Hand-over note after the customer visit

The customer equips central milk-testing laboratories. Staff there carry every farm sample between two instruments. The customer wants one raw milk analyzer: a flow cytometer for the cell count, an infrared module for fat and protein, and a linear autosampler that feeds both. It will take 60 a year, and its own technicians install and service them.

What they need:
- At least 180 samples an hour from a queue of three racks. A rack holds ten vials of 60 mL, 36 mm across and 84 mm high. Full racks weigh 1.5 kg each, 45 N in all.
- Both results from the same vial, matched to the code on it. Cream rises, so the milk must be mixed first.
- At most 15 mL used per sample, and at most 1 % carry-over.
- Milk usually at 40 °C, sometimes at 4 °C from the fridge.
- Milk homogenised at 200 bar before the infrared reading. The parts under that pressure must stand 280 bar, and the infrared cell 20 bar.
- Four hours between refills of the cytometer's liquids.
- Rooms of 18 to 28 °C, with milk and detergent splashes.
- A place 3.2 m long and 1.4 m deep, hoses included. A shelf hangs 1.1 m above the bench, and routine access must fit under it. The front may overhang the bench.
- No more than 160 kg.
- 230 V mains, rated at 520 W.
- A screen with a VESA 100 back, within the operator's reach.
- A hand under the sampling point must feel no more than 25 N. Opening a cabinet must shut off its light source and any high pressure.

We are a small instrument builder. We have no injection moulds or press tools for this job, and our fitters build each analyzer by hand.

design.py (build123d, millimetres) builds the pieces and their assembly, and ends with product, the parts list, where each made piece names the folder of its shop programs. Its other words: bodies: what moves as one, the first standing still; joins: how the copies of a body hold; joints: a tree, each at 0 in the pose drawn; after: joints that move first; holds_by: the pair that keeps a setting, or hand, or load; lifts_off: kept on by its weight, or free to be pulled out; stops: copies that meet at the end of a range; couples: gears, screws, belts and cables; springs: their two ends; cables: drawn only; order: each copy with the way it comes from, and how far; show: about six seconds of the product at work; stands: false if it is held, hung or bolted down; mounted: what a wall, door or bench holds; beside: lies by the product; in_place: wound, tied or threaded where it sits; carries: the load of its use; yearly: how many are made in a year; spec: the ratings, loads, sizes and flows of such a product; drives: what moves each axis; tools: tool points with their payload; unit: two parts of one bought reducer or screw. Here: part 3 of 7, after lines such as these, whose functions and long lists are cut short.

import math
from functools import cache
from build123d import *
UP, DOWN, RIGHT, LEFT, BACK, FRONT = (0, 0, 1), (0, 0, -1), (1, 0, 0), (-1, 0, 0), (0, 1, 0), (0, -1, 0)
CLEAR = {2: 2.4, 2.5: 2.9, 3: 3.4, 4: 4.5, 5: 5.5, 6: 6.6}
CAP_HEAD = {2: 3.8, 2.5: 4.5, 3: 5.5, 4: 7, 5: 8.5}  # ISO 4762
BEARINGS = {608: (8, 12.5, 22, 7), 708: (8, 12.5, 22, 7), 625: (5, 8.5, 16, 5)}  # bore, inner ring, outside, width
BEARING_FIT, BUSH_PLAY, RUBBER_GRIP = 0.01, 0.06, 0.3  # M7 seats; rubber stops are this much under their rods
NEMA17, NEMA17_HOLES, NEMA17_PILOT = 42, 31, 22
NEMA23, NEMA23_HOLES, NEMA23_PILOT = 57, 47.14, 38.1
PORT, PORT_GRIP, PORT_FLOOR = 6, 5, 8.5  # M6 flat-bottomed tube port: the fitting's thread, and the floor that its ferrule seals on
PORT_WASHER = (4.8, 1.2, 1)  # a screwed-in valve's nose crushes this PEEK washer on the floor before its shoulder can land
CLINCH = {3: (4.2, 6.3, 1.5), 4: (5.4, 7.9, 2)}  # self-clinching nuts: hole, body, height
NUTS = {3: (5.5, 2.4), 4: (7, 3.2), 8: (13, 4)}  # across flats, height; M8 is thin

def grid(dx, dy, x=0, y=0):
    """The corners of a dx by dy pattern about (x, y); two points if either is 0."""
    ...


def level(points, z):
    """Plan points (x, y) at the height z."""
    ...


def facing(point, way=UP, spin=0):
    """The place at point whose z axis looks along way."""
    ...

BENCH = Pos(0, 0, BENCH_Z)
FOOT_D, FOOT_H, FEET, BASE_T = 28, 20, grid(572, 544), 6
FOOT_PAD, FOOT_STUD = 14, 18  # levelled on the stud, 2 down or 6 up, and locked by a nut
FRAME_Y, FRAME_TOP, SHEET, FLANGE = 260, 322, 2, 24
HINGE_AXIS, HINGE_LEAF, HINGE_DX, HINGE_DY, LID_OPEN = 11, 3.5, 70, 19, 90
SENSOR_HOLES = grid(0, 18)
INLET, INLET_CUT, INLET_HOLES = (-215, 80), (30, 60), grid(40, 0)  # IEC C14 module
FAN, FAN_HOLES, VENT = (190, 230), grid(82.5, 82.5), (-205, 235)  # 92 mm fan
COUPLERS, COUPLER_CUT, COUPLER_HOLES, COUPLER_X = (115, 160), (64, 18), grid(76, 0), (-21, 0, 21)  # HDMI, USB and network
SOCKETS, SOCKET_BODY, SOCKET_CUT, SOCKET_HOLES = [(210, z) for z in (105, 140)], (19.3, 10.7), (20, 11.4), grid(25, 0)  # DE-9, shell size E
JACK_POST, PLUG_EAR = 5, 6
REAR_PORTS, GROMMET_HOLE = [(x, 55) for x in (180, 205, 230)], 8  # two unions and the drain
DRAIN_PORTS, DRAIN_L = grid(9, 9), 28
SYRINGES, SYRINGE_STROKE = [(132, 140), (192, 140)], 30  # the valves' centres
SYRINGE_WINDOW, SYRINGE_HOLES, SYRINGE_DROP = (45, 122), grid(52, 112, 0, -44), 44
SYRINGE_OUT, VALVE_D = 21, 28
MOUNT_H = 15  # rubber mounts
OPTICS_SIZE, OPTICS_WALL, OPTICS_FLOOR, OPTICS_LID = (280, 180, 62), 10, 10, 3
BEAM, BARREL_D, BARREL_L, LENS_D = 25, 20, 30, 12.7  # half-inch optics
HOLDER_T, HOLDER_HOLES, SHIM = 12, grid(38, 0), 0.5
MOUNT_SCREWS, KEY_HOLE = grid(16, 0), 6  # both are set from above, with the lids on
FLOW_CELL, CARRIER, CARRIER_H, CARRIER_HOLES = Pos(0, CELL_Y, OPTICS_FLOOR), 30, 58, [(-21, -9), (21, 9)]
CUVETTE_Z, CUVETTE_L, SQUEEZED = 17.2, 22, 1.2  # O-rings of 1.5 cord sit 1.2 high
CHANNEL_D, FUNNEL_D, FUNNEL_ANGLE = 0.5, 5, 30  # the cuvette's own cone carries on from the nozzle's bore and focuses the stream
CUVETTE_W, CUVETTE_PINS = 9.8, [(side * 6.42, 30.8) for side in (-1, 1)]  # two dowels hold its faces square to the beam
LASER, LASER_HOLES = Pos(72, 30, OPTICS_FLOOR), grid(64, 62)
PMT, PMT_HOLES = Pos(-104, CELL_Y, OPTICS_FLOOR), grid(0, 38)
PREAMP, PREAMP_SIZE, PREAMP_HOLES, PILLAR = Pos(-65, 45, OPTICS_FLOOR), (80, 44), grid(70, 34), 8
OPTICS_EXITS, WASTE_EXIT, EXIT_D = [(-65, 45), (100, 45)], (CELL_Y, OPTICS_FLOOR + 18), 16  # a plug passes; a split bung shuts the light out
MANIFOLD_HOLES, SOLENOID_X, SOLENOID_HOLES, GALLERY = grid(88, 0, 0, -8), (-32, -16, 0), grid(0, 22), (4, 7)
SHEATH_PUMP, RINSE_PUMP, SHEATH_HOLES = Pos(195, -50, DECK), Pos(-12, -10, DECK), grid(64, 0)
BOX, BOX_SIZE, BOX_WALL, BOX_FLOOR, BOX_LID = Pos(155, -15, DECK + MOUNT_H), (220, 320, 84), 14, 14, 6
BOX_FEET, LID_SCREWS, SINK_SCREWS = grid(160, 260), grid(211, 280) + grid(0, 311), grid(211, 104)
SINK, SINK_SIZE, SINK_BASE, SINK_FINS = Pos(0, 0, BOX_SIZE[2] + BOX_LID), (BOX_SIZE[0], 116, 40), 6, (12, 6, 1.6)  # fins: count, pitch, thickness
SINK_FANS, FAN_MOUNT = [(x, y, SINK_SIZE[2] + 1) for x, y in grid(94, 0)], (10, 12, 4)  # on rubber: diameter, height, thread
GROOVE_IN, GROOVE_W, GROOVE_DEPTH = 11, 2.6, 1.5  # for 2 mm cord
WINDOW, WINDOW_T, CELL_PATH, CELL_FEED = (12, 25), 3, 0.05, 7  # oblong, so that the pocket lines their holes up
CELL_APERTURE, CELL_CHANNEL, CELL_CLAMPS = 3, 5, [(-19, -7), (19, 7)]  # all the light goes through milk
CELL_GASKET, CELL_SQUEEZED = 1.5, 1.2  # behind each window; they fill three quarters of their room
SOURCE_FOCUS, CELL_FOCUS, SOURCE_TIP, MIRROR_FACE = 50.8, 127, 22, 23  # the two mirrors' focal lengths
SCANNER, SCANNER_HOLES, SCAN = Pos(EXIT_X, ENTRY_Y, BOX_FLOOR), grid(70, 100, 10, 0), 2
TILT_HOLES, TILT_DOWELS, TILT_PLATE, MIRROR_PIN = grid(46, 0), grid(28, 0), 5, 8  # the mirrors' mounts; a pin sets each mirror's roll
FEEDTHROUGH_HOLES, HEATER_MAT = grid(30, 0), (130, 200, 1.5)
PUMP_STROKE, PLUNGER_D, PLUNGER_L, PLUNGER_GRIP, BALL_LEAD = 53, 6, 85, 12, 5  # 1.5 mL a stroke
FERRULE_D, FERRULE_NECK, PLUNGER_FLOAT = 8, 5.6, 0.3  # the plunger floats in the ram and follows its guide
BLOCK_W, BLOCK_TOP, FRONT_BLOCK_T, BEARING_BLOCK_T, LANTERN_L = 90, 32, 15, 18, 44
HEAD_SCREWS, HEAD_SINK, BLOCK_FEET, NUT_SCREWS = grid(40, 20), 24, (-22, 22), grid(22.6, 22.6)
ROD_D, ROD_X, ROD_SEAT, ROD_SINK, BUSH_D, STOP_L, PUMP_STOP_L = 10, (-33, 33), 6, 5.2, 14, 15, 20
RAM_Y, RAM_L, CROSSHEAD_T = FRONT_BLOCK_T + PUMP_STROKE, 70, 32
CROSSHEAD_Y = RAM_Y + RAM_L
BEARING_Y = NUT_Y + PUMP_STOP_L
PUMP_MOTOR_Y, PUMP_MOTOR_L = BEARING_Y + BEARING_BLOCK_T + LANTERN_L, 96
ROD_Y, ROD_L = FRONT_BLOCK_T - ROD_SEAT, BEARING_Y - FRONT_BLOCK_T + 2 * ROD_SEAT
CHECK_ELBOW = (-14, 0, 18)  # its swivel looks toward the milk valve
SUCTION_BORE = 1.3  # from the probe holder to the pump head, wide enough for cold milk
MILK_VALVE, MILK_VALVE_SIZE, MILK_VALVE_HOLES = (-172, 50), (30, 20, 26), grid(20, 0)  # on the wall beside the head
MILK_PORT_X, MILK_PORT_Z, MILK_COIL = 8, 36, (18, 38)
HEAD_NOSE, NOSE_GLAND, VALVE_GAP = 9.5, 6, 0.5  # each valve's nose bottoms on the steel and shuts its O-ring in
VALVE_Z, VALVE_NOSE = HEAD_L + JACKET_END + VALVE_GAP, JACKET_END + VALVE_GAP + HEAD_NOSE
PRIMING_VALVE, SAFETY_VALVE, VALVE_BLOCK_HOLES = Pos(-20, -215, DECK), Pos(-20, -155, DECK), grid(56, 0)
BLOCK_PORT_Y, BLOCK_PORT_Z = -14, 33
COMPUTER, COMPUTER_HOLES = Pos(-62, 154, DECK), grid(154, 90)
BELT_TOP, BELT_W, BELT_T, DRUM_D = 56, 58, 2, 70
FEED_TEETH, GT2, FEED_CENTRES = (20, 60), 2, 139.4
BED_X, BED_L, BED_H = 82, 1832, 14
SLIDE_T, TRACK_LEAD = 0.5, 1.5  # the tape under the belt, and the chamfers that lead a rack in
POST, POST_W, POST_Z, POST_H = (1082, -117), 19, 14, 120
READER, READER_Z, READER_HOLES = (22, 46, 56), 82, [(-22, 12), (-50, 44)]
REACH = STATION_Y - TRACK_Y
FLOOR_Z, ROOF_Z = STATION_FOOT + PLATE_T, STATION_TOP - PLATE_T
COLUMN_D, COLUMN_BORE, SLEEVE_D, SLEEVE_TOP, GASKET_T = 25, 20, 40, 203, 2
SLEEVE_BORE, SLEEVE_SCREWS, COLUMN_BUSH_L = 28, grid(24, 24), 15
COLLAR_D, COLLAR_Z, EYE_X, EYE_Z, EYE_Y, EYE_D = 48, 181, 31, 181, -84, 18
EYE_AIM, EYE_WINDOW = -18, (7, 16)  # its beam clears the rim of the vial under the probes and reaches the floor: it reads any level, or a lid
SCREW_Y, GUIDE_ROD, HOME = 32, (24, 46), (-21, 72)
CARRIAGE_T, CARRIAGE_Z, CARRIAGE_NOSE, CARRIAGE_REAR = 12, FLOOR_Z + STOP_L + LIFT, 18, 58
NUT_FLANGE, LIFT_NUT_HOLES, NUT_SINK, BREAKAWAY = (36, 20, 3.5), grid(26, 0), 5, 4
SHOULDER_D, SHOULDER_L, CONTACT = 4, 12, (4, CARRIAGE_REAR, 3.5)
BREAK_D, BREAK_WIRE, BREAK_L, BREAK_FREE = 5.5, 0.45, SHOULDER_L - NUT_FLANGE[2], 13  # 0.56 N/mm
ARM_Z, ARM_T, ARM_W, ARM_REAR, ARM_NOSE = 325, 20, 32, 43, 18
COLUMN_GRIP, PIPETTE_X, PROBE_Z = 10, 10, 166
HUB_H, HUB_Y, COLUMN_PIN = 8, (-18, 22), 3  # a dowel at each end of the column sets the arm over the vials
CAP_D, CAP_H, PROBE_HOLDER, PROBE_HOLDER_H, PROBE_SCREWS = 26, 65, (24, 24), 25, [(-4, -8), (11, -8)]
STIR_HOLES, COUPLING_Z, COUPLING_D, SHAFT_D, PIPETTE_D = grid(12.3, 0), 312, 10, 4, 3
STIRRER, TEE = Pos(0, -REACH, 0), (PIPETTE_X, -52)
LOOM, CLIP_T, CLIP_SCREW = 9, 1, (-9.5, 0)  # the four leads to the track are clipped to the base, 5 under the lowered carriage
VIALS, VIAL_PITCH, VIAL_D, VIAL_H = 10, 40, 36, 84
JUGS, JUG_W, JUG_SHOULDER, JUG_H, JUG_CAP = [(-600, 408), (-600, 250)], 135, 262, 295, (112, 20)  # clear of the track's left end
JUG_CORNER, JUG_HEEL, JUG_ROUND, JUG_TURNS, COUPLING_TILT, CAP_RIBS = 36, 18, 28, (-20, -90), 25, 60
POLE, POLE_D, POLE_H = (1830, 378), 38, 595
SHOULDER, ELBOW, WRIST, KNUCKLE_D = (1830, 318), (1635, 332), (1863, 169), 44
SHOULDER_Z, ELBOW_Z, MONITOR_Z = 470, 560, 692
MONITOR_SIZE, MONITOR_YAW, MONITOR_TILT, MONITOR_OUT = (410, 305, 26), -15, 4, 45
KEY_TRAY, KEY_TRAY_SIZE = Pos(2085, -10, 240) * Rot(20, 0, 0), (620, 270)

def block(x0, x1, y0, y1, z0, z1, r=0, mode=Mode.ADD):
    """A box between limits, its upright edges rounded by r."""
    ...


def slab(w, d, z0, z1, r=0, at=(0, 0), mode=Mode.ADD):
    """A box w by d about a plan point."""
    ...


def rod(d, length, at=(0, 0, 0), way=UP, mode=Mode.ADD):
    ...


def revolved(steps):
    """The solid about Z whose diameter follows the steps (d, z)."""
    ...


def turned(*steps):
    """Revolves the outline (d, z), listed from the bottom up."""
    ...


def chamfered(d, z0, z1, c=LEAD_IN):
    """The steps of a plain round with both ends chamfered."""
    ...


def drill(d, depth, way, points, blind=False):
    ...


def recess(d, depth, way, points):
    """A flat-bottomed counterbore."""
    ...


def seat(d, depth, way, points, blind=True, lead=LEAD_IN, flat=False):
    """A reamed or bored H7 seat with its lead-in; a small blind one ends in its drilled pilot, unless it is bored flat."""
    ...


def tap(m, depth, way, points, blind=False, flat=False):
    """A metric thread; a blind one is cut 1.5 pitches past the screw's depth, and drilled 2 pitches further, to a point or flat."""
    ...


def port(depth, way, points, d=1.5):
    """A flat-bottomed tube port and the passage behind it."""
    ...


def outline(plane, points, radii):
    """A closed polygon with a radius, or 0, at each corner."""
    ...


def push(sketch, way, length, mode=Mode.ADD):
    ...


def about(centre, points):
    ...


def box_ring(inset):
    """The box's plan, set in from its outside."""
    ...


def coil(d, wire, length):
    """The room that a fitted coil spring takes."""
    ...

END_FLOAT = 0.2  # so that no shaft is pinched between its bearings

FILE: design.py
def make_sleeve_washer():
    with BuildPart() as washer:
        rod(SLEEVE_D + 4, GASKET_T)
        drill(SLEEVE_BORE + 0.3, GASKET_T, UP, [(0, 0, 0)])
        drill(3.2, GASKET_T, UP, level(SLEEVE_SCREWS, 0))
    return washer.part


EYE_ARM = (EYE_X - 12, EYE_X + 12, -98)


def make_sensor_arm():
    under = EYE_Z + EYE_D / 2 + 3
    with BuildPart() as arm:
        rod(COLLAR_D, under - COLLAR_Z, (0, 0, COLLAR_Z))
        x0, x1, y0 = EYE_ARM
        with BuildSketch(Plane.XY.offset(under)) as plan:
            add(outline(Plane.XY, [(x0, y0), (x1, y0), (x1, -12), (x0 - 5, 12), (x0, 0)], [4, 4, 10, 0, 0]))
            Circle(COLLAR_D / 2)
            fillet(plan.vertices().filter_by(lambda v: abs(math.hypot(v.X, v.Y) - COLLAR_D / 2) < 0.01 and v.X > 0), 6)
        extrude(amount=SLEEVE_TOP - under)
        block(x0, x1, EYE_Y - 4, EYE_Y + 4, EYE_Z - EYE_D / 2 - 3, under)
        seat(SLEEVE_D + 0.05, SLEEVE_TOP - COLLAR_Z, UP, [(0, 0, COLLAR_Z)], blind=False)
        drill(EYE_D + 0.2, 8, BACK, [(EYE_X, EYE_Y - 4, EYE_Z)])
        tap(4, 4.5, FRONT, [(0, COLLAR_D / 2, (COLLAR_Z + SLEEVE_TOP) / 2)])
        tap(4, SLEEVE_TOP - EYE_Z - EYE_D / 2 + 0.3, DOWN, [(EYE_X, EYE_Y, SLEEVE_TOP)])
    return arm.part


COLUMN_Z, COLUMN_TOP = CARRIAGE_Z + CARRIAGE_T - COLUMN_GRIP, ARM_Z + COLUMN_GRIP


COLUMN_PINS = [((0, -COLUMN_D / 2, COLUMN_Z + COLUMN_GRIP / 2), BACK), ((0, COLUMN_D / 2, ARM_Z - HUB_H / 2), FRONT)]


def make_column():
    with BuildPart() as column:
        turned(*chamfered(COLUMN_D - 0.04, COLUMN_Z, COLUMN_TOP))
        rod(COLUMN_BORE, COLUMN_TOP - COLUMN_Z, (0, 0, COLUMN_Z), mode=Mode.SUBTRACT)
        for point, way in COLUMN_PINS:
            seat(COLUMN_PIN + 0.03, 3, way, [point], blind=False, lead=0.3)
    return column.part


def make_carriage():
    (x, y), nose, rear, (w, d, _) = HOME, CARRIAGE_NOSE, CARRIAGE_REAR, NUT_FLANGE
    with BuildPart() as carriage:
        plan = [(x - 1, -nose), (nose, -nose), (nose, 10), (36, 30), (36, rear), (x + 1, rear), (x + 1, y + 1), (x - 1, y + 1)]  # it ends in the home flag
        push(outline(Plane.XY, plan, [14, 14, 8, 8, 8, 6, 0, 0]), UP, CARRIAGE_T)
        with BuildSketch(), Locations((0, SCREW_Y)):
            SlotOverall(w + 1, d + 1)
        extrude(amount=NUT_SINK, mode=Mode.SUBTRACT)
        seat(COLUMN_D, COLUMN_GRIP, DOWN, [(0, 0, CARRIAGE_T)])
        drill(COLUMN_BORE, CARRIAGE_T, DOWN, [(0, 0, CARRIAGE_T)])
        drill(10.5, CARRIAGE_T, DOWN, [(0, SCREW_Y, CARRIAGE_T)])
        tap(3, CARRIAGE_T - NUT_SINK, UP, level(about((0, SCREW_Y), LIFT_NUT_HOLES), NUT_SINK))
        seat(BUSH_D, CARRIAGE_T, DOWN, level([GUIDE_ROD], CARRIAGE_T), blind=False)
        tap(4, 6, LEFT, [(nose, 0, CARRIAGE_T - COLUMN_GRIP / 2)])
        seat(COLUMN_PIN, 6, BACK, [(0, -nose, CARRIAGE_T - COLUMN_GRIP / 2)], blind=False, lead=0.3)
        tap(3, rear - SCREW_Y - d / 2, FRONT, [CONTACT])
    return carriage.part


@cache
def make_breakaway_spring():
    return coil(BREAK_D, BREAK_WIRE, BREAK_L)


LEAD_Y, CAP_SINK = 9 - REACH, 6  # where the stirrer's leads rise beside the motor

def make_head_arm():
    w, nose = ARM_W / 2, -REACH - ARM_NOSE
    with BuildPart() as arm:
        push(outline(Plane.XY, [(-w, nose), (w, nose), (w, ARM_REAR), (-w, ARM_REAR)], [6, 6, 4, 4]), UP, ARM_T)
        block(-w, w, *HUB_Y, -HUB_H, 0, 4)
        block(-3.5, 3.5, LEAD_Y - 2, 0, -HUB_H, ARM_T - 4, 3.4, Mode.SUBTRACT)  # the way for the leads
        seat(COLUMN_D, HUB_H + COLUMN_GRIP, UP, [(0, 0, -HUB_H)])
        recess(COLUMN_BORE, HUB_H + ARM_T - 4, UP, [(0, 0, -HUB_H)])
        seat(COLUMN_PIN, HUB_Y[1] - COLUMN_D / 2 + 0.5, FRONT, [(0, HUB_Y[1], -HUB_H / 2)], blind=False, lead=0.3)
        seat(CAP_D - 2, CAP_SINK, DOWN, [(0, -REACH, ARM_T)])
        tap(3, 4.5, LEFT, [(w, -REACH, ARM_T - CAP_SINK / 2)])
        drill(6.2, ARM_T, UP, [(0, -REACH, 0)])
        recess(4.2, ARM_T - CAP_SINK - 4, UP, level(about((0, -REACH), STIR_HOLES), 0))
        drill(CLEAR[2], ARM_T, UP, level(about((0, -REACH), STIR_HOLES), 0))
        tap(2.5, 5, UP, level(about((0, -REACH), PROBE_SCREWS) + [TEE], 0), blind=True)
        tap(4, 4, RIGHT, [(-w, 0, COLUMN_GRIP / 2)])
    return arm.part


def make_motor_cap():
    with BuildPart() as cap:
        turned((CAP_D - 2.6, -CAP_SINK), (CAP_D - 2.1, 0.3 - CAP_SINK), (CAP_D - 2.1, 0), (CAP_D, 0), (CAP_D, CAP_H - 1), (CAP_D - 2, CAP_H))
        recess(21, CAP_H - 2, UP, [(0, 0, -CAP_SINK)])
    return cap.part


PIPETTE_TOP, SAMPLE_PORT, COUPLING_SCREWS = ARM_Z - 13, ARM_Z - 8, (2.5, 9)


def make_probe_holder():
    (w, d), h = PROBE_HOLDER, PROBE_HOLDER_H
    with BuildPart() as holder:
        slab(w, d, -h, 0, 6, (4, 0))
        recess(COUPLING_D + 1, ARM_Z - COUPLING_Z + 2, DOWN, [(0, 0, 0)])
        drill(SHAFT_D + 0.2, h, DOWN, [(0, 0, 0)])
        port(h - (ARM_Z - PIPETTE_TOP), UP, [(PIPETTE_X, 0, -h)], d=PIPETTE_D + 0.1)
        drill(1.5, h - (ARM_Z - SAMPLE_PORT) + 0.5, UP, [(PIPETTE_X, 0, -h)], blind=True)
        port(d / 2, FRONT, [(PIPETTE_X, d / 2, SAMPLE_PORT - ARM_Z)])
        drill(CLEAR[2.5], h, DOWN, level(PROBE_SCREWS, 0))
        drill(3, d / 2 - 4, FRONT, [(0, d / 2, COUPLING_Z + COUPLING_SCREWS[0] - ARM_Z)])  # for the key that frees the stirrer
    return holder.part


def make_stirrer_coupling():
    with BuildPart() as coupling:
        turned(*chamfered(COUPLING_D, 0, 12, 0.3))
        seat(SHAFT_D + 0.02, 5, UP, [(0, 0, 0)], lead=0.2)
        seat(2.02, 12, UP, [(0, 0, 0)], blind=False, lead=0.2)
        for z, shaft in zip(COUPLING_SCREWS, (SHAFT_D, 2)):
            tap(2.5, COUPLING_D / 2 - shaft / 4, FRONT, [(0, COUPLING_D / 2, z)])
    return coupling.part


PADDLE, PADDLE_HUB = (9, 9, 2), 8  # the blade's width, height and thickness


def make_stirrer_shaft():
    with BuildPart() as shaft:
        turned(*chamfered(SHAFT_D, PROBE_Z + PADDLE[1] + 2, COUPLING_Z + 5, 0.3))
    return shaft.part


def make_paddle():
    w, h, t = PADDLE
    with BuildPart() as paddle:
        turned((w, 0), (w, h + PADDLE_HUB - 1.5), (w - 3, h + PADDLE_HUB))
        recess(SHAFT_D + 0.05, PADDLE_HUB - 2, DOWN, [(0, 0, h + PADDLE_HUB)])
        for side in (-1, 1):
            slab(w + 1, w, 0, h, at=(0, side * (w + t) / 2), mode=Mode.SUBTRACT)
    return paddle.part


FILTER_L, PIPETTE_WALL, MESH_D, MESH_Z = 10, 0.8, 4.6, (0.8, 6)
PIPETTE_L = PIPETTE_TOP - PROBE_Z - FILTER_L + 4


def make_pipette():
    with BuildPart() as pipette:
        rod(PIPETTE_D, PIPETTE_L)
        rod(PIPETTE_D - 2 * PIPETTE_WALL, PIPETTE_L, mode=Mode.SUBTRACT)
    return pipette.part


def make_filter_tip():
    """The milk passes the mesh sleeve, gathers in the waist under it, and enters by the cross holes."""
    (low, high), waist = MESH_Z, MESH_D - 1
    with BuildPart() as tip:
        turned((3, 0), (MESH_D, low), (MESH_D, low + 0.7), (waist, low + 0.7), (waist, high - 1), (MESH_D, high - 1), (MESH_D, high), (5, high), (5, FILTER_L - 0.3), (4.4, FILTER_L))
        recess(PIPETTE_D + 0.05, 4, DOWN, [(0, 0, FILTER_L)])
        drill(2, FILTER_L - 1.5, DOWN, [(0, 0, FILTER_L)], blind=True)
        drill(1, waist, RIGHT, [(-waist / 2, 0, 2.5)])
        drill(1, waist, BACK, [(0, -waist / 2, 4.2)])
    return tip.part


# ---- Standard parts ----
def hollow(d, length, at=(0, 0, 0), way=UP):
    rod(d, length, at, way, Mode.SUBTRACT)


def hollows(d, length, points, z=0):
    for x, y in points:
        hollow(d, length, (x, y, z))


def hexagon(across, z0, z1, mode=Mode.ADD):
    with BuildSketch(Plane.XY.offset(z0)) as plan:
        RegularPolygon(across / 2, 6, major_radius=False)
    extrude(plan.sketch, z1 - z0, mode=mode)


@cache
def make_screw(standard, m, length):
    tip = [(0.78 * m, -length), (m, 0.12 * m - length)]
    head, key = {
        "ISO4762": ([(m, 0), (CAP_HEAD.get(m), 0), (CAP_HEAD.get(m), 0.9 * m), (0.9 * CAP_HEAD.get(m, 0), m)], 0.8),
        "ISO7380": ([(m, 0), (1.9 * m, 0), (1.9 * m, 0.08 * m), (1.72 * m, 0.22 * m), (0.8 * m, 0.55 * m)], 0.62),
        "ISO10642": ([(m, -0.62 * m), (2.24 * m, 0)], 0.62),
        "ISO4026": ([(m, 0)], 0.5),
    }[standard]
    with BuildPart() as screw:
        add(revolved(tip + head))
        hexagon(key * m, head[-1][1] - 0.4 * m, head[-1][1], Mode.SUBTRACT)
    return screw.part


@cache
def make_bolt(m, length):
    """An ISO 4017 bolt, threaded to its head."""
    with BuildPart() as bolt:
        add(revolved([(0.78 * m, -length), (m, 0.12 * m - length), (m, 0)]))
        hexagon(NUTS[m][0], 0, 0.7 * m)
    return bolt.part


@cache
def make_nut(m, insert=0):
    """A hexagon nut, with the height of its nylon insert if it has one."""
    across, h = NUTS[m]
    with BuildPart() as nut:
        hexagon(across, 0, h)
        if insert:
            rod(across - 0.4, h + insert)
        hollow(m, h + insert)
    return nut.part


@cache
def make_ring(outside, inside, length):
    """Bushes, sleeves, standoffs, seals and coils; rods, dowels, lenses and magnets if it has no bore."""
    with BuildPart() as ring:
        rod(outside, length)
        if inside:
            hollow(inside, length)
    return ring.part


def make_bush(hole, shaft, length, tight=0.08):
    """As delivered: pressed in, it closes by its interference, and leaves its shaft the running play."""
    return make_ring(hole + tight, shaft + tight + BUSH_PLAY, length)


def make_inner_ring(size):
    inside, middle, _, width = BEARINGS[size]
    return make_ring(middle, inside, width)


def make_outer_ring(size):
    _, middle, outside, width = BEARINGS[size]
    return make_ring(outside, middle + 0.7, width)


@cache
def make_o_ring(inside, cord):
    with BuildPart() as ring:
        Torus((inside + cord) / 2, cord / 2)
    return ring.part


def make_ball():
    with BuildPart() as ball:
        Sphere(2.5)
    return ball.part


@cache
def make_round(*steps, bore=0):
    """A bought round part with the outline (d, z)."""
    with BuildPart() as part:
        add(revolved(steps))
        if bore:
            hollow(bore, steps[-1][1] - steps[0][1], (0, 0, steps[0][1]))
    return part.part


def make_foot():
    return make_round((FOOT_D - 4, 0), (FOOT_D, 2), (FOOT_D, FOOT_PAD), (8, FOOT_PAD), (8, FOOT_PAD + FOOT_STUD))


def make_grommet(hole=GROMMET_HOLE, sheet=SHEET):
    return make_round((hole + 1, -1.2), (hole + 3, 0), (hole, 0), (hole, sheet), (hole + 3, sheet), (hole + 1, sheet + 1.2), bore=hole - 2.5)


def make_clinch_nut(m):
    shank, d, h = CLINCH[m]
    return make_round((shank, -0.9), (shank, 0), (d, 0), (d, h), bore=m)


def make_bulkhead_union():
    return make_round((3.5, -14), (3.5, -3), (12, -3), (12, 0), (GROMMET_HOLE, 0), (GROMMET_HOLE, 8), (6, 8), (6, 14), bore=1.6)


@cache
def make_drain_collector():
    with BuildPart() as collector:
        add(revolved([(4.6, -24), (5.8, -19), (5, -19), (5, -8), (GROMMET_HOLE, -8), (GROMMET_HOLE, SHEET), (22, SHEET), (22, DRAIN_L - 8)]))
        for x, y in DRAIN_PORTS:
            rod(6, 8, (x, y, DRAIN_L - 8))
        hollow(3.5, 30, (0, 0, -24))
        hollow(17, DRAIN_L - 16, (0, 0, 6))
        hollows(2, 10, DRAIN_PORTS, DRAIN_L - 10)
    return collector.part


def make_fitting(floor=PORT_FLOOR):
    return make_round((4.6, -floor), (4.6, -PORT_GRIP), (PORT, -PORT_GRIP), (PORT, 3), (8, 3), (8, 10), (7, 11), bore=3.3)


def make_pipette_nut():
    return make_round((4.6, -PORT_FLOOR), (4.6, -PORT_GRIP), (PORT, -PORT_GRIP), (PORT, 1), (8, 1), (8, 5), bore=PIPETTE_D)


def port_nose():
    """The steps of a nose that seals on a port's washer, and of its thread."""
    tip = PORT_WASHER[2] - PORT_FLOOR
    return (4.6, tip), (4.6, -PORT_GRIP), (PORT, -PORT_GRIP), (PORT, 1)


def make_line_valve():
    return make_round(*port_nose(), (12, 1), (12, 26), (8, 28), (8, 34), bore=PORT_WASHER[1])


def make_steel_fitting():
    """The steel tube ends in this adapter's own cone and ferrule."""
    return make_round(*port_nose(), (9, 1), (9, 10), (7, 11), bore=PORT_WASHER[1])


def make_check_valve():
    crest, (side, _, z) = HEAD_NOSE - VALVE_NOSE - 6, CHECK_ELBOW
    with BuildPart() as valve:
        add(revolved([(8.7, -VALVE_NOSE), (8.7, crest), (10, crest), (10, 0), (16, 0), (16, z - 6), (8, z - 4), (8, z + 4)]))
        rod(6, -side, CHECK_ELBOW, RIGHT)
        hollow(SUCTION_BORE + 0.1, z + VALVE_NOSE + 1, (0, 0, -VALVE_NOSE))
        hollow(SUCTION_BORE, -side, CHECK_ELBOW, RIGHT)
        hollow(NOSE_GLAND, SQUEEZED, (0, 0, -VALVE_NOSE))
    return valve.part


def make_milk_valve():
    """Milk enters by the left fitting and leaves by the right one; the fitting in its side joins the outlet."""
    (w, d, h), (coil_d, coil_top) = MILK_VALVE_SIZE, MILK_COIL
    with BuildPart() as valve:
        slab(w, d, 0, h, 2)
        rod(coil_d, coil_top, (0, 0, h / 2), BACK)
        for x in (-MILK_PORT_X, MILK_PORT_X):
            rod(8, MILK_PORT_Z, (x, 0, 0))
        rod(8, w / 2 + 10, (0, 0, h - 6), LEFT)
        hollows(3, 7, MILK_VALVE_HOLES)
    return valve.part


@cache
def make_valve_block(ports, h):
    """A valve on its foot, with its coil or bonnet and a row of tube fittings on top."""
    with BuildPart() as valve:
        slab(66, 20, 0, 3, 4)
        slab(44, 40, 0, BLOCK_PORT_Z - 11, 3)
        rod(26, h, (0, 6, 0))
        for x in ports:
            rod(8, BLOCK_PORT_Z, (x, BLOCK_PORT_Y, 0))
        hollows(CLEAR[4], 3, VALVE_BLOCK_HOLES)
    return valve.part


def make_gland():
    return make_round((12, -8), (12, 0), (16, 0), (16, 3.5), (12, 3.5), (12, 5.5), (16.7, 5.5), (16.7, 16), (12, 22), bore=6)


@cache
def make_rubber_mount(d=20, h=MOUNT_H, m=5):
    with BuildPart() as mount:
        rod(d, h)
        rod(m, BASE_T, way=DOWN)
        hollow(m, h / 2, (0, 0, h), DOWN)
    return mount.part


@cache
def make_cable_clip():
    side = LOOM / 2 + CLIP_T
    with BuildPart() as clip:
        push(outline(Plane.XZ.offset(4), [(-side, 0), (side, 0), (side, LOOM + CLIP_T), (-side, LOOM + CLIP_T)], [0, 0, 3, 3]), BACK, 8)
        block(CLIP_SCREW[0] - 4, -LOOM / 2, -4, 4, 0, CLIP_T)
        push(outline(Plane.XZ.offset(4), [(-LOOM / 2, 0), (LOOM / 2, 0), (LOOM / 2, LOOM), (-LOOM / 2, LOOM)], [0, 0, 2, 2]), BACK, 8, Mode.SUBTRACT)
        hollows(CLEAR[3], CLIP_T, [CLIP_SCREW])
    return clip.part


@cache
def make_pillar():
    with BuildPart() as pillar:
        hexagon(5.5, 0, PILLAR)
        rod(3, 6, way=DOWN)
        hollow(3, 6, (0, 0, PILLAR), DOWN)
    return pillar.part


# ---- Bought units of the cabinets ----
@cache
def make_hinge_leaf():
    with BuildPart() as leaf:
        block(-50, 50, HINGE_AXIS, 28, 0, HINGE_LEAF)
        for x in (-50, 25):
            block(x, x + 25, 0.5, HINGE_AXIS + 1, 0, HINGE_LEAF)
            rod(21, 25, (x, 0, HINGE_AXIS), RIGHT)
        for x in (-50, 43):
            block(x, x + 7, -HINGE_AXIS, 3, HINGE_AXIS + 2, 3 * HINGE_AXIS)  # the ears that stop the lid
        rod(10, 100, (-50, 0, HINGE_AXIS), RIGHT)
        hollows(CLEAR[4], HINGE_LEAF, grid(HINGE_DX, 0, 0, HINGE_DY))
    return leaf.part


@cache
def make_hinge_flap():
    with BuildPart() as flap:
        block(-42.5, 42.5, -28, -HINGE_AXIS, 0, HINGE_LEAF)
        block(-24.8, 24.8, -HINGE_AXIS - 1, -0.5, 0, HINGE_LEAF)
        rod(21, 49.6, (-24.8, 0, HINGE_AXIS), RIGHT)
        hollow(10, 50, (-25, 0, HINGE_AXIS), RIGHT)
        hollows(CLEAR[4], HINGE_LEAF, grid(HINGE_DX, 0, 0, -HINGE_DY))
    return flap.part


@cache
def make_block_sensor(h):
    with BuildPart() as sensor:
        slab(8, 25, 0, 3, 2)
        slab(8, 11, 0, h, 1)
        hollows(CLEAR[3], 3, SENSOR_HOLES)
    return sensor.part


INLET_MOUTH, INLET_PINS = (0, -16), [(-7, -2), (7, -2), (0, 2)]


@cache
def make_mains_inlet():
    with BuildPart() as inlet:
        slab(48, 66, -3, 0, 4)
        slab(INLET_CUT[0] - 0.6, INLET_CUT[1] - 0.6, 0, 40, 1)
        slab(20, 12, -6, -3, 1, (0, 20))  # rocker
        slab(24, 19, -3, 14, 2, INLET_MOUTH, Mode.SUBTRACT)
        for pin in about(INLET_MOUTH, INLET_PINS):
            slab(2, 4, 0, 14, at=pin)
        hollows(CLEAR[3], 3, INLET_HOLES, -3)
    return inlet.part


@cache
def make_mains_connector():
    with BuildPart() as connector:
        slab(23.4, 18.4, -4, 14, 2)
        slab(28, 22, -32, -4, 4)
        add(revolved([(10, -52), (15, -32)]))
        for pin in INLET_PINS:
            slab(2, 4, 0, 14, at=pin, mode=Mode.SUBTRACT)
    return connector.part


@cache
def make_supply(w, d, h, m, holes):
    with BuildPart() as supply:
        slab(w, d, 0, h, 1)
        block(-w / 2, 14 - w / 2, -d / 2, d / 2, 12, h, mode=Mode.SUBTRACT)  # the terminal strip
        with BuildSketch(Plane.XY.offset(h)), GridLocations(10, 0, int(w / 15), 1):
            SlotOverall(d - 30, 3, rotation=90)
        extrude(amount=-1, mode=Mode.SUBTRACT)
        hollows(m, 5, holes)
    return supply.part


@cache
def make_fan():
    with BuildPart() as fan:
        slab(92, 92, 0, 25, 5)
        hollow(88, 25)
        rod(36, 23)
        Box(90, 4, 3, align=(Align.CENTER, Align.CENTER, Align.MIN))
        with Locations((0, 0, 13)), PolarLocations(29, 7):
            Box(27, 22, 1.5, rotation=(35, 0, 0))
        hollows(4.3, 25, FAN_HOLES)
    return fan.part


@cache
def make_socket():
    with BuildPart() as socket:
        slab(31, 12.5, -1, 0, 1)
        slab(16.4, 8, -7, -1, 2)
        slab(*SOCKET_BODY, 0, 10, 2)
        hollows(3.2, 1, SOCKET_HOLES, -1)
    return socket.part


@cache
def make_jack_post():
    with BuildPart() as post:
        hexagon(4.75, 0, JACK_POST)
        rod(3, 6, way=DOWN)
        hollow(3, JACK_POST - 0.4, (0, 0, JACK_POST), DOWN)
    return post.part


@cache
def make_link_plug():
    face = -1 - JACK_POST
    with BuildPart() as plug:
        half = [(16, face), (16, face - PLUG_EAR), (9, face - PLUG_EAR), (9, -32), (6, -42)]
        push(outline(Plane.XZ.offset(7.5), half + [(-x, z) for x, z in half[::-1]], [1, 1, 0, 5, 2, 2, 5, 0, 1, 1]), BACK, 15)
        slab(18, 9.6, face, -1.5, 2.8)
        slab(16.4, 8, -7, 0, 2, mode=Mode.SUBTRACT)
        hollows(CLEAR[3], PLUG_EAR, SOCKET_HOLES, face - PLUG_EAR)
    return plug.part


def make_coupler_plate(fitted):
    """Three feed-through sockets on one plate, or the blank for the same cut-out."""
    with BuildPart() as plate:
        slab(86, 26, -2, 0, 3)
        if fitted:
            slab(COUPLER_CUT[0] - 0.6, COUPLER_CUT[1] - 0.6, 0, 28, 1)
            for x, mouth_size in zip(COUPLER_X, ((14, 4.5), (12.5, 5.1), (11.9, 8.4))):
                slab(*mouth_size, -2, 8, at=(x, 0), mode=Mode.SUBTRACT)
        hollows(CLEAR[3], 2, COUPLER_HOLES, -2)
    return plate.part


@cache
def make_syringe_drive():
    with BuildPart() as drive:
        slab(59, 128, 0, 2, 2, (0, -SYRINGE_DROP))
        slab(SYRINGE_WINDOW[0] - 0.6, SYRINGE_WINDOW[1] - 0.6, -108, 0, 2, (0, -SYRINGE_DROP))
        block(-4.1, 4.1, -73 - SYRINGE_STROKE, -64, -25, 2, mode=Mode.SUBTRACT)
        hollows(CLEAR[3], 2, SYRINGE_HOLES)
    return drive.part


VALVE_FLOOR = 7


def valve_port(angle):
    return Rot(0, 0, angle) * facing((VALVE_D / 2, 0, SYRINGE_OUT), RIGHT)


@cache
def make_valve_head(ports):
    with BuildPart() as head:
        add(revolved([(VALVE_D, 2), (VALVE_D, 30), (VALVE_D - 4, 32)]))
        hollow(12.06, 22, (0, 0, 10))
        hollow(16, 3, (0, 0, 10))
        with Locations(*[valve_port(angle) for angle in ports]):
            Cylinder(PORT / 2, 2 * PORT_GRIP + 1, mode=Mode.SUBTRACT)
            Cylinder(2.35, 2 * VALVE_FLOOR, mode=Mode.SUBTRACT)
        hollow(PORT, 6, (0, -VALVE_D / 2, SYRINGE_OUT), BACK)
    return head.part


@cache
def make_valve_rotor():
    with BuildPart() as rotor:
        add(revolved([(15.8, 10.03), (15.8, 12.97), (12, 12.97), (12, 32.5), (11, 33)]))
        block(0, 6, -0.7, 0.7, 32, 33, mode=Mode.SUBTRACT)
    return rotor.part


@cache
def make_syringe_barrel():
    with BuildPart() as barrel:
        add(facing((0, -VALVE_D / 2, SYRINGE_OUT), FRONT) * revolved([(PORT, -5), (PORT, 0), (13, 0), (13, 8), (10, 8), (10, 43), (12, 43), (12, 48)]))
        hollow(6.5, 40, (0, -VALVE_D / 2 - 8, SYRINGE_OUT), FRONT)
    return barrel.part


@cache
def make_syringe_plunger():
    with BuildPart() as plunger:
        block(-4, 4, -73, -64, -24.9, SYRINGE_OUT + 6)
        rod(3, 38, (0, -64, SYRINGE_OUT), BACK)
        rod(6.46, 4, (0, -26.5, SYRINGE_OUT), BACK)
        rod(11, 4, (0, -68.5, SYRINGE_OUT + 6))
    return plunger.part


@cache
def make_solenoid_valve():
    with BuildPart() as valve:
        slab(15, 28, 0, 4, 2)
        slab(15, 15, 4, 40, 2)
        hollows(CLEAR[2.5], 4, SOLENOID_HOLES)
        hollows(2, 3, grid(0, 2 * GALLERY[0]))
    return valve.part


def make_valve_blank():
    with BuildPart() as blank:
        slab(15, 28, 0, 4, 2)
        hollows(CLEAR[2.5], 4, SOLENOID_HOLES)
    return blank.part


def make_sheath_pump():
    with BuildPart() as pump:
        slab(76, 40, 0, 3, 3)
        slab(44, 40, 3, 48, 4)
        rod(36, 50, (0, 20, 26), BACK)
        for x in (-12, 12):
            rod(8, 10, (x, 0, 48))  # tube fittings
        hollows(CLEAR[4], 3, SHEATH_HOLES)
    return pump.part


@cache
def make_can(d, h, holes, *spares):
    """A filter, damper, desiccant cartridge or tank on its foot."""
    with BuildPart() as can:
        slab(26, 2 * holes[1][1] + 12, 0, 3, 4)
        add(revolved([(d, 0), (d, h - 12), (d + 3, h - 12), (d + 3, h - 2), (d - 1, h)]))
        for x, y in (*grid(d / 2, 0), *spares):
            rod(8, 8, (x, y, h))
        hollows(CLEAR[4], 3, holes)
    return can.part


def make_laser():
    with BuildPart() as laser:
        slab(72, 70, 0, 4, 3)
        slab(72, 52, 4, 38, 2)
        rod(9, 12, (-36, 18, BEAM), LEFT)
        hollows(CLEAR[3], 4, LASER_HOLES)
    return laser.part


def make_photomultiplier():
    with BuildPart() as tube:
        slab(20, 46, 0, 4, 3)
        slab(40, 26, 0, 38, 1)
        hollow(10, 2, (20, 0, BEAM), LEFT)
        hollows(CLEAR[3], 4, PMT_HOLES)
    return tube.part


def make_rubber_collar():
    with BuildPart() as collar:
        slab(CARRIER + 14, CARRIER + 14, 0, 3, 3)
        slab(CARRIER - 1.2, CARRIER - 1.2, 0, 3, mode=Mode.SUBTRACT)  # stretched over the cell carrier
    return collar.part


def make_bung():
    return make_round((EXIT_D - 1, -OPTICS_WALL), (EXIT_D + 0.3, 1 - OPTICS_WALL), (EXIT_D + 0.3, 0), (EXIT_D + 4, 0), (EXIT_D + 4, 2), bore=3.2)


def make_key_bung():  # its slit shuts round a key, and is drawn shut
    return make_round((KEY_HOLE - 1, -OPTICS_LID - 1), (KEY_HOLE + 0.3, -OPTICS_LID), (KEY_HOLE + 0.3, 0), (KEY_HOLE + 3, 0), (KEY_HOLE + 3, 1.5))


def make_cuvette():
    throat = CUVETTE_L - (FUNNEL_D - CHANNEL_D) / 2 / math.tan(math.radians(FUNNEL_ANGLE / 2))
    with BuildPart() as cuvette:
        slab(CUVETTE_W, CUVETTE_W, 0, CUVETTE_L)
        add(revolved([(CHANNEL_D, 0), (CHANNEL_D, throat), (FUNNEL_D, CUVETTE_L)]), mode=Mode.SUBTRACT)
    return cuvette.part


def make_interferometer():
    with BuildPart() as unit:
        slab(90, 116, 0, 8, 5, (10, 0))
        slab(44, 44, 8, 48, 2)  # beam splitter
        rod(32, 24, (0, 22, BEAM), BACK)  # fixed mirror
        rod(36, 50, (22, 0, BEAM), RIGHT)  # voice coil
        rod(14, 70, (0, -30, 54), BACK)  # reference laser
        hollow(22, 52, (-22, 0, BEAM), RIGHT)
        hollow(21, 60, (0, -22, BEAM), BACK)
        hollow(25.1, 16 + SCAN, (30 - SCAN / 2, 0, BEAM), RIGHT)
        hollow(8.06, 30, (44, 0, BEAM), RIGHT)
        hollows(CLEAR[4], 8, SCANNER_HOLES)
    return unit.part


def make_scan_mirror():
    return make_round((25, 30), (25, 46), (8, 46), (8, 80))


@cache
def make_parabolic_mirror():
    back = HOLDER_T / 2
    with BuildPart() as mirror_body:
        add(revolved([(25.4, back), (25.4, 37)]))
        split(bisect_by=Plane((0, 0, MIRROR_FACE), z_dir=(1, 0, 1)), keep=Keep.BOTTOM)
        hollow(4, 7, (0, 0, back))
        hollows(3.03, 4, grid(0, 2 * MIRROR_PIN), back)  # for a beam to the left or the right
    return mirror_body.part


@cache
def make_mirror_mount():
    """A sprung plate on a frame, tipped and turned by two fine screws with lock nuts."""
    face, top = -HOLDER_T / 2, BEAM + 19
    with BuildPart() as mount:
        block(-27, 27, face, 10, 0, 6, 2)
        block(-18, 18, 1, 10, 6, top)
        block(-16, 16, face, face + TILT_PLATE, BEAM - 16, BEAM + 16)
        for x, z in ((-12, BEAM + 12), (12, BEAM + 12), (-12, BEAM - 12)):  # its three seats
            rod(4, 2, (x, face + TILT_PLATE, z), BACK)
        for x in (-12, 12):
            rod(8, 3, (x, 5.5, top))
            rod(4, 10, (x, 5.5, top))
        rod(3, 3, (0, face, BEAM + MIRROR_PIN), FRONT)
        hollow(CLEAR[4], TILT_PLATE, (0, face, BEAM), BACK)
        hollow(10, 9, (0, 1, BEAM), BACK)
        hollows(CLEAR[3], 6, TILT_HOLES)
        hollows(3.03, 6, TILT_DOWELS)
    return mount.part


@cache
def make_flanged(d, length, holes, inward=0):
    """The infrared detector, or the box's sealed connector."""
    with BuildPart() as unit:
        slab(2 * holes[1][0] + 7, d + 2, 0, 3, 4)
        rod(d, length)
        if inward:
            rod(15.8, inward, way=DOWN)
        hollows(CLEAR[3], 3, holes)
    return unit.part


def make_cell_window(fed):
    with BuildPart() as window:
        slab(*WINDOW, 0, WINDOW_T)
        hollows(1.5, WINDOW_T, grid(0, 2 * CELL_FEED) * fed)
    return window.part


def make_cell_gasket(fed):
    with BuildPart() as gasket:
        with BuildSketch():
            Ellipse((WINDOW[0] - 1) / 2, (WINDOW[1] - 1) / 2)
        extrude(amount=CELL_GASKET / 2, both=True)
        hollow(CELL_CHANNEL, CELL_GASKET, (0, 0, -CELL_GASKET / 2))
        hollows(2.5, CELL_GASKET, grid(0, 2 * CELL_FEED) * fed, -CELL_GASKET / 2)
    return gasket.part


def make_cell_spacer():
    with BuildPart() as spacer:
        with BuildSketch():
            Rectangle(*WINDOW)
            SlotOverall(2 * CELL_FEED + 3, CELL_CHANNEL, rotation=90, mode=Mode.SUBTRACT)
        extrude(amount=CELL_PATH)
    return spacer.part


def make_lid_seal():
    with BuildPart() as seal:
        with BuildSketch(mode=Mode.PRIVATE) as plan:
            RectangleRounded(*box_ring(GROOVE_IN))
        with BuildSketch(Plane.XZ), Locations((BOX_SIZE[0] / 2 - GROOVE_IN, 0)):
            Circle(1)
        sweep(path=plan.sketch.wire())
    return seal.part


def make_heater_mat():
    w, d, t = HEATER_MAT
    with BuildPart() as mat:
        slab(w, d, -t, 0, 5)
    return mat.part


FAN_FEET = [(*p, z - FAN_MOUNT[1]) for x, y, z in SINK_FANS for p in about((x, y), FAN_HOLES)]


def make_heat_sink():
    (w, d, h), (count, pitch, t) = SINK_SIZE, SINK_FINS
    with BuildPart() as sink:
        slab(w, d, 0, SINK_BASE)
        with BuildSketch(), GridLocations(0, pitch, 1, count):
            Rectangle(w, t)
        extrude(amount=h)
        for _, y, z in FAN_FEET[:2]:  # two low ribs carry the fans
            slab(w, 8, 0, z, at=(0, y))
        for foot in FAN_FEET:
            hollow(FAN_MOUNT[2], 8, foot, DOWN)
        hollows(CLEAR[4], SINK_BASE, SINK_SCREWS)
    return sink.part


def make_computer():
    with BuildPart() as computer:
        slab(166, 110, 0, 3, 4)
        slab(140, 120, 0, 58, 3)
        with Locations((0, 0, 58)), GridLocations(9, 0, 14, 1):
            Box(4, 130, 16, mode=Mode.SUBTRACT)
        hollows(CLEAR[4], 3, COMPUTER_HOLES)
    return computer.part


# ---- Motors, screws, pulleys and belts ----
@cache
def make_stepper(size, length, shaft):
    """NEMA 17 or 23: its face is at z = 0, its shaft points to +z."""
    with BuildPart() as case:
        slab(size, size, -length, 0, 4)
        if size == NEMA17:
            rod(NEMA17_PILOT, 2)
            hollows(3, 5, grid(NEMA17_HOLES, NEMA17_HOLES), -5)
        else:
            rod(NEMA23_PILOT, 1.6)
            for corner in grid(size, size):
                slab(19, 19, -length, -5, 3, corner, Mode.SUBTRACT)
            hollows(5, 5, grid(NEMA23_HOLES, NEMA23_HOLES), -5)
        hollow(shaft + 0.04, length - 2, (0, 0, 4 - length))
        hollow(size / 2 + 0.6, length - 19.8, (0, 0, 9.9 - length))
    return case.part


def make_rotor(size, length, shaft, out):
    return make_round((shaft, 5 - length), (shaft, 10 - length), (size / 2, 10 - length), (size / 2, -10), (shaft, -10), (shaft, out))


def make_stirrer_motor():
    with BuildPart() as case:
        rod(20.4, 32)
        slab(22, 15.4, 0, 32, mode=Mode.INTERSECT)
        rod(6.15, 1.5, way=DOWN)
        hollow(2.04, 31, (0, 0, -1.5))
        hollow(12.6, 20.2, (0, 0, 4.9))
        hollows(2, 2.6, STIR_HOLES)
    return case.part


STIR_MOTOR_Z = ARM_Z + ARM_T - CAP_SINK


def make_stirrer_rotor():
    return make_round((2, COUPLING_Z + 6 - STIR_MOTOR_Z), (2, 5), (12, 5), (12, 25), (2, 25), (2, 29))


def pulley_d(teeth):
    return teeth * GT2 / math.pi - 0.51


def pulley_hub(teeth):
    return 16 if teeth == 20 else 22


@cache
def make_pulley(teeth, shaft):
    d, hub = pulley_d(teeth), pulley_hub(teeth)
    with BuildPart() as pulley:
        add(revolved([(shaft + 3, 0), (shaft + 3, 0.5), (hub, 0.5), (hub, 6), (d + 4, 6), (d + 4, 6.8), (d, 6.8), (d, 13.2), (d + 4, 13.2), (d + 4, 14)]))
        hollow(shaft, 14)
        hollow(3, hub / 2, (0, 0, 3), BACK)
    return pulley.part


def make_belt(a, da, b, db, width, t):
    """A closed belt round two wheels at the plan points a and b."""
    def loop(out):
        span, ra, rb = Vector(b) - Vector(a), da / 2 + out, db / 2 + out
        u, lean = span.normalized(), (ra - rb) / span.length
        left, right = (u * lean + Vector(-u.Y, u.X) * side * math.sqrt(1 - lean ** 2) for side in (1, -1))
        with BuildSketch() as area:
            with BuildLine():
                ThreePointArc(Vector(a) + left * ra, Vector(a) - u * ra, Vector(a) + right * ra)
                ThreePointArc(Vector(b) + left * rb, Vector(b) + u * rb, Vector(b) + right * rb)
                for side in (left, right):
                    Line(Vector(a) + side * ra, Vector(b) + side * rb)
            make_face()
        return area.sketch
    with BuildPart() as belt:
        push(loop(t), UP, width)
        push(loop(0), UP, width, Mode.SUBTRACT)
    return belt.part


def make_slide_tape():  # at a friction of 0.25, three racks ask 0.43 N m of the drum
    with BuildPart() as tape:
        block(0, BED_L, -BELT_W / 2, BELT_W / 2, -SLIDE_T, 0)
    return tape.part


SCREW_SHOULDER = ROOF_Z - END_FLOAT  # the upper bearing stands on it, and floats in the top plate


def make_lead_screw():
    top, bottom = SCREW_SHOULDER + BEARINGS[625][3], FLOOR_Z - BEARINGS[625][3]
    return make_round((5, bottom), (5, FLOOR_Z + 14), (8, FLOOR_Z + 14), (8, SCREW_SHOULDER), (5, SCREW_SHOULDER), (5, top))


def make_lead_nut():
    w, d, t = NUT_FLANGE
    with BuildPart() as nut:
        with BuildSketch():
            SlotOverall(w, d)
        extrude(amount=-t)
        rod(10.2, 8.4)
        hollow(8.06, 12, (0, 0, -t))
        hollows(SHOULDER_D + 0.1, t, LIFT_NUT_HOLES, -t)
    return nut.part

@cache
def make_shoulder_screw():
    top = SHOULDER_L + 3
    with BuildPart() as screw:
        add(revolved([(3, -6), (3, 0), (SHOULDER_D, 0), (SHOULDER_D, SHOULDER_L), (7, SHOULDER_L), (7, top)]))
        hexagon(2, top - 1.6, top, Mode.SUBTRACT)
    return screw.part


LOCKNUT_Y = BEARING_Y + BEARING_BLOCK_T
COUPLING_Y = PUMP_MOTOR_Y - 35


def make_ball_screw():
    return make_round((12, CROSSHEAD_Y - PUMP_STROKE), (12, BEARING_Y), (8, BEARING_Y), (8, COUPLING_Y + 11))


def make_plunger():
    """Its steel ferrule has a neck for the tip of the ram's screw."""
    back, neck = PLUNGER_L - PLUNGER_GRIP, PLUNGER_L - PLUNGER_GRIP / 2
    ferrule = [(FERRULE_D, back), (FERRULE_D, neck - 1.55), (FERRULE_NECK, neck - 1.55), (FERRULE_NECK, neck + 1.55), (FERRULE_D, neck + 1.55), (FERRULE_D, PLUNGER_L)]
    return make_round((PLUNGER_D - 1, 0), (PLUNGER_D, 0.5), (PLUNGER_D, back), *ferrule)


@cache
def make_pump_rod():
    with BuildPart() as tie:
        add(revolved(chamfered(ROD_D, 0, ROD_L, 0.3)))
        hollow(5, 15)
        hollow(5, 15, (0, 0, ROD_L), DOWN)
    return tie.part


def make_ball_nut():
    with BuildPart() as nut:
        add(revolved([(24, -CROSSHEAD_T + 0.5), (24, 0), (42, 0), (42, 8)]))
        hollow(12.06, CROSSHEAD_T + 8, (0, 0, -CROSSHEAD_T))
        hollows(CLEAR[4], 8, NUT_SCREWS)
    return nut.part


def make_shaft_coupling():
    with BuildPart() as coupling:
        rod(20, 25)
        hollow(6.35, 25)
        hollow(8, 12.5)
    return coupling.part


# ---- Bought units of the sampler ----
def make_home_sensor():
    with BuildPart() as gate:
        slab(25, 10, 0, 3, 2)
        slab(12, 10, 0, 12, 1)
        block(-2.5, 2.5, -2.5, 5, 3, 12, mode=Mode.SUBTRACT)
        hollows(CLEAR[3], 3, grid(18, 0))
    return gate.part


def make_sensor_hood():
    with BuildPart() as hood:
        add(revolved([(EYE_D + 2, 0), (EYE_D + 2, 20), (EYE_D - 4, 24)]))
        hollow(EYE_WINDOW[0], 3, (0, -EYE_D / 2 - 1, EYE_WINDOW[1]), BACK)
    return hood.part


def make_tee():
    with BuildPart() as tee:
        slab(10, 22, 0, 10, 2, (0, -6))
        rod(4, 20, (0, 5, 5), FRONT)
        hollow(CLEAR[2.5], 10)
    return tee.part


def make_reader():
    w, d, h = READER
    with BuildPart() as reader:
        block(0, w, -d, 0, 0, h, 2)
        block(3, w - 3, -1, 0, 14, h - 6, mode=Mode.SUBTRACT)  # its window
        block(4, w - 4, -d - 5, -d, h - 14, h - 4)
        for y, z in READER_HOLES:
            hollow(3, 5, (0, y + POST_W / 2 + 2, z), RIGHT)
    return reader.part


def make_reader_plug():
    with BuildPart() as plug:
        push(outline(Plane.YZ, [(0, -16), (0, 16), (-14, 16), (-38, 7), (-38, -7), (-14, -16)], [1, 1, 5, 2, 2, 5]), RIGHT, 15)
    return plug.part


@cache
def make_vial():
    with BuildPart() as vial:
        add(revolved([(VIAL_D - 4, 0), (VIAL_D - 1, 2), (VIAL_D, VIAL_H)]))
        add(revolved([(VIAL_D - 6, 1.2), (VIAL_D - 3, 3), (VIAL_D - 2, VIAL_H)]), mode=Mode.SUBTRACT)
    return vial.part


# ---- Jugs, monitor and keyboard ----
JUG_NECK = JUG_CAP[0] - 8
JUG_PORT = Rot(0, 0, 45) * Pos((JUG_W / 2 - JUG_CORNER) * math.sqrt(2) + JUG_CORNER - JUG_ROUND, 0, JUG_SHOULDER - JUG_ROUND) * Rot(0, COUPLING_TILT, 0) * Pos(0, 0, JUG_ROUND + 3)
JUG_PLACES = [BENCH * Pos(*jug) * Rot(0, 0, turn) for jug, turn in zip(JUGS, JUG_TURNS)]


def jug_body(wall):
    with BuildPart() as body:
        slab(JUG_W - 2 * wall, JUG_W - 2 * wall, wall, JUG_SHOULDER - wall, JUG_CORNER - wall)
        fillet(body.edges().group_by(Axis.Z)[-1], JUG_ROUND - wall)
        fillet(body.edges().group_by(Axis.Z)[0], JUG_HEEL - wall)
        rod(JUG_NECK - 2 * wall, JUG_H - 2 - JUG_SHOULDER + JUG_ROUND, (0, 0, JUG_SHOULDER - JUG_ROUND))
    return body.part


@cache
def make_jug():
    with BuildPart() as jug:
        add(jug_body(0))
        rod(JUG_CAP[0] - 3, 2.5, (0, 0, JUG_H - JUG_CAP[1] - 4))  # neck ring
        add(JUG_PORT * revolved([(16, -6), (16, 0)]))
        add(jug_body(1.5), mode=Mode.SUBTRACT)
        add(JUG_PORT * revolved([(9, -8), (9, 0)]), mode=Mode.SUBTRACT)
    return jug.part


@cache
def make_jug_cap():
    d, h = JUG_CAP
    with BuildPart() as cap:
        add(revolved([(d, -h), (d, 0)]))
        fillet(cap.edges().group_by(Axis.Z)[-1], 2.5)
        with Locations((0, 0, -h / 2 - 0.5)), PolarLocations(d / 2, CAP_RIBS):
            Box(1.2, 2, h - 5, mode=Mode.SUBTRACT)
        hollow(JUG_NECK, h - 2, (0, 0, -h))
        hollow(2, 2, (0, 0, -2))  # vent
    return cap.part


def beam(a, b, w, h):
    """A rounded bar from one point to another."""
    along = Vector(b) - Vector(a)
    with BuildSketch(Plane(a, x_dir=Vector(-along.Y, along.X), z_dir=along)) as section:
        RectangleRounded(w, h, 6)
    extrude(section.sketch, along.length)


def knuckle(point, z0, z1, pin=False, socket=False):
    """A swing joint of the arm: its pin stands on top, its socket is underneath."""
    rod(KNUCKLE_D, z1 - z0, (*point, z0))
    if pin:
        rod(16, 25, (*point, z1))
    if socket:
        hollow(16, 26, (*point, z0))


def make_arm_pole():
    with BuildPart() as pole:
        slab(130, 130, 0, 10, 20, POLE)
        hollows(9, 10, grid(95, 95, *POLE))
        rod(POLE_D, POLE_H, (*POLE, 0))
        rod(POLE_D + 14, 40, (*POLE, SHOULDER_Z - 40))
        beam((*POLE, SHOULDER_Z - 20), (*SHOULDER, SHOULDER_Z - 20), 34, 32)
        knuckle(SHOULDER, SHOULDER_Z - 40, SHOULDER_Z, pin=True)
    return pole.part


def make_lower_arm():
    with BuildPart() as arm:
        beam((*SHOULDER, SHOULDER_Z + 21), (*ELBOW, ELBOW_Z - 24), 34, 32)
        knuckle(ELBOW, ELBOW_Z - 46, ELBOW_Z, pin=True)
        knuckle(SHOULDER, SHOULDER_Z, SHOULDER_Z + 44, socket=True)
    return arm.part


def make_upper_arm():
    with BuildPart() as arm:
        beam((*ELBOW, ELBOW_Z + 27), (*WRIST, MONITOR_Z - 28), 36, 40)
        knuckle(WRIST, MONITOR_Z - 52, MONITOR_Z, pin=True)
        knuckle(ELBOW, ELBOW_Z, ELBOW_Z + 54, socket=True)
    return arm.part


MONITOR_HEAD = Pos(*WRIST, MONITOR_Z) * Rot(0, 0, MONITOR_YAW)
VESA_FACE, VESA = Pos(0, -MONITOR_OUT, 0) * Rot(90 - MONITOR_TILT, 0, 0), grid(100, 100)  # VESA 100


def make_arm_head():
    with BuildPart() as head:
        with Locations(VESA_FACE * Pos(0, 0, -2)):
            Box(116, 116, 4)
        with Locations(*[VESA_FACE * Pos(x, y) for x, y in VESA]):
            Cylinder(CLEAR[4] / 2, 10, mode=Mode.SUBTRACT)
        block(-15, 15, 4.5 - MONITOR_OUT, 0, 3, 33)
        knuckle((0, 0), 0, 36, socket=True)
    return head.part


def make_monitor():
    w, h, t = MONITOR_SIZE
    with BuildPart() as monitor:
        slab(w - 130, h - 110, 0, 8, 15)
        slab(w, h, 8, 8 + t, 8)
        slab(w - 30, h - 42, 5 + t, 8 + t, at=(0, 6), mode=Mode.SUBTRACT)
        hollows(4, 8, VESA)
        with Locations((0, 9 - h / 2, 8 + t)), GridLocations(22, 0, 5, 1):  # buttons
            Box(14, 5, 2)
    return monitor.part


def make_screen():
    w, h, t = MONITOR_SIZE
    with BuildPart() as screen:
        slab(w - 30, h - 42, 5 + t, 6 + t, at=(0, 6))
    return screen.part


KEY_ARM_TOP, KEY_ARM_Z = (2085, 262, 440), 300


def make_keyboard_arm():
    x, y, z = KEY_ARM_TOP
    heel, toe = (x, y + 40, KEY_ARM_Z - 30), tuple((KEY_TRAY * Pos(0, 20, -12)).position)
    rear = tuple((KEY_TRAY * Pos(0, KEY_TRAY_SIZE[1] / 2 + 40, -12)).position)
    with BuildPart() as arm:
        rod(POLE_D + 14, 44, (*POLE, KEY_ARM_Z - 22))
        beam((*POLE, KEY_ARM_Z), (*heel[:2], KEY_ARM_Z), 34, 32)
        rod(KNUCKLE_D, 70, heel)
        beam((x, y + 50, KEY_ARM_Z + 20), (x, y - 14, z), 44, 46)
        beam((x, y + 40, KEY_ARM_Z), rear, 38, 22)
        beam(tuple((KEY_TRAY * Pos(0, KEY_TRAY_SIZE[1] / 2 + 46, -12)).position), toe, 60, 24)
        hollow(POLE_D, 60, (*POLE, KEY_ARM_Z - 30))
    return arm.part


def make_keyboard_tray():
    w, d = KEY_TRAY_SIZE
    with BuildPart() as tray:
        slab(w, d, 0, 6, 10)
        push(outline(Plane.YZ.offset(2 - w / 2), [(-d / 2, 6), (70 - d / 2, 6), (70 - d / 2, 24), (-d / 2, 24)], [0, 0, 8, 14]), RIGHT, w - 4)  # wrist rest
    return tray.part


def make_keyboard():
    with BuildPart() as keyboard:
        slab(450, 180, 0, 16, 10)
        with Locations((0, 0, 18)), GridLocations(21, 24, 20, 6):
            Box(16, 18, 8)
    return keyboard.part


def make_trackball():
    with BuildPart() as trackball:
        slab(110, 160, 0, 36, 30)
        fillet(trackball.edges().group_by(Axis.Z)[-1], 14)
        with Locations((0, 10, 36)):
            Sphere(27)
    return trackball.part
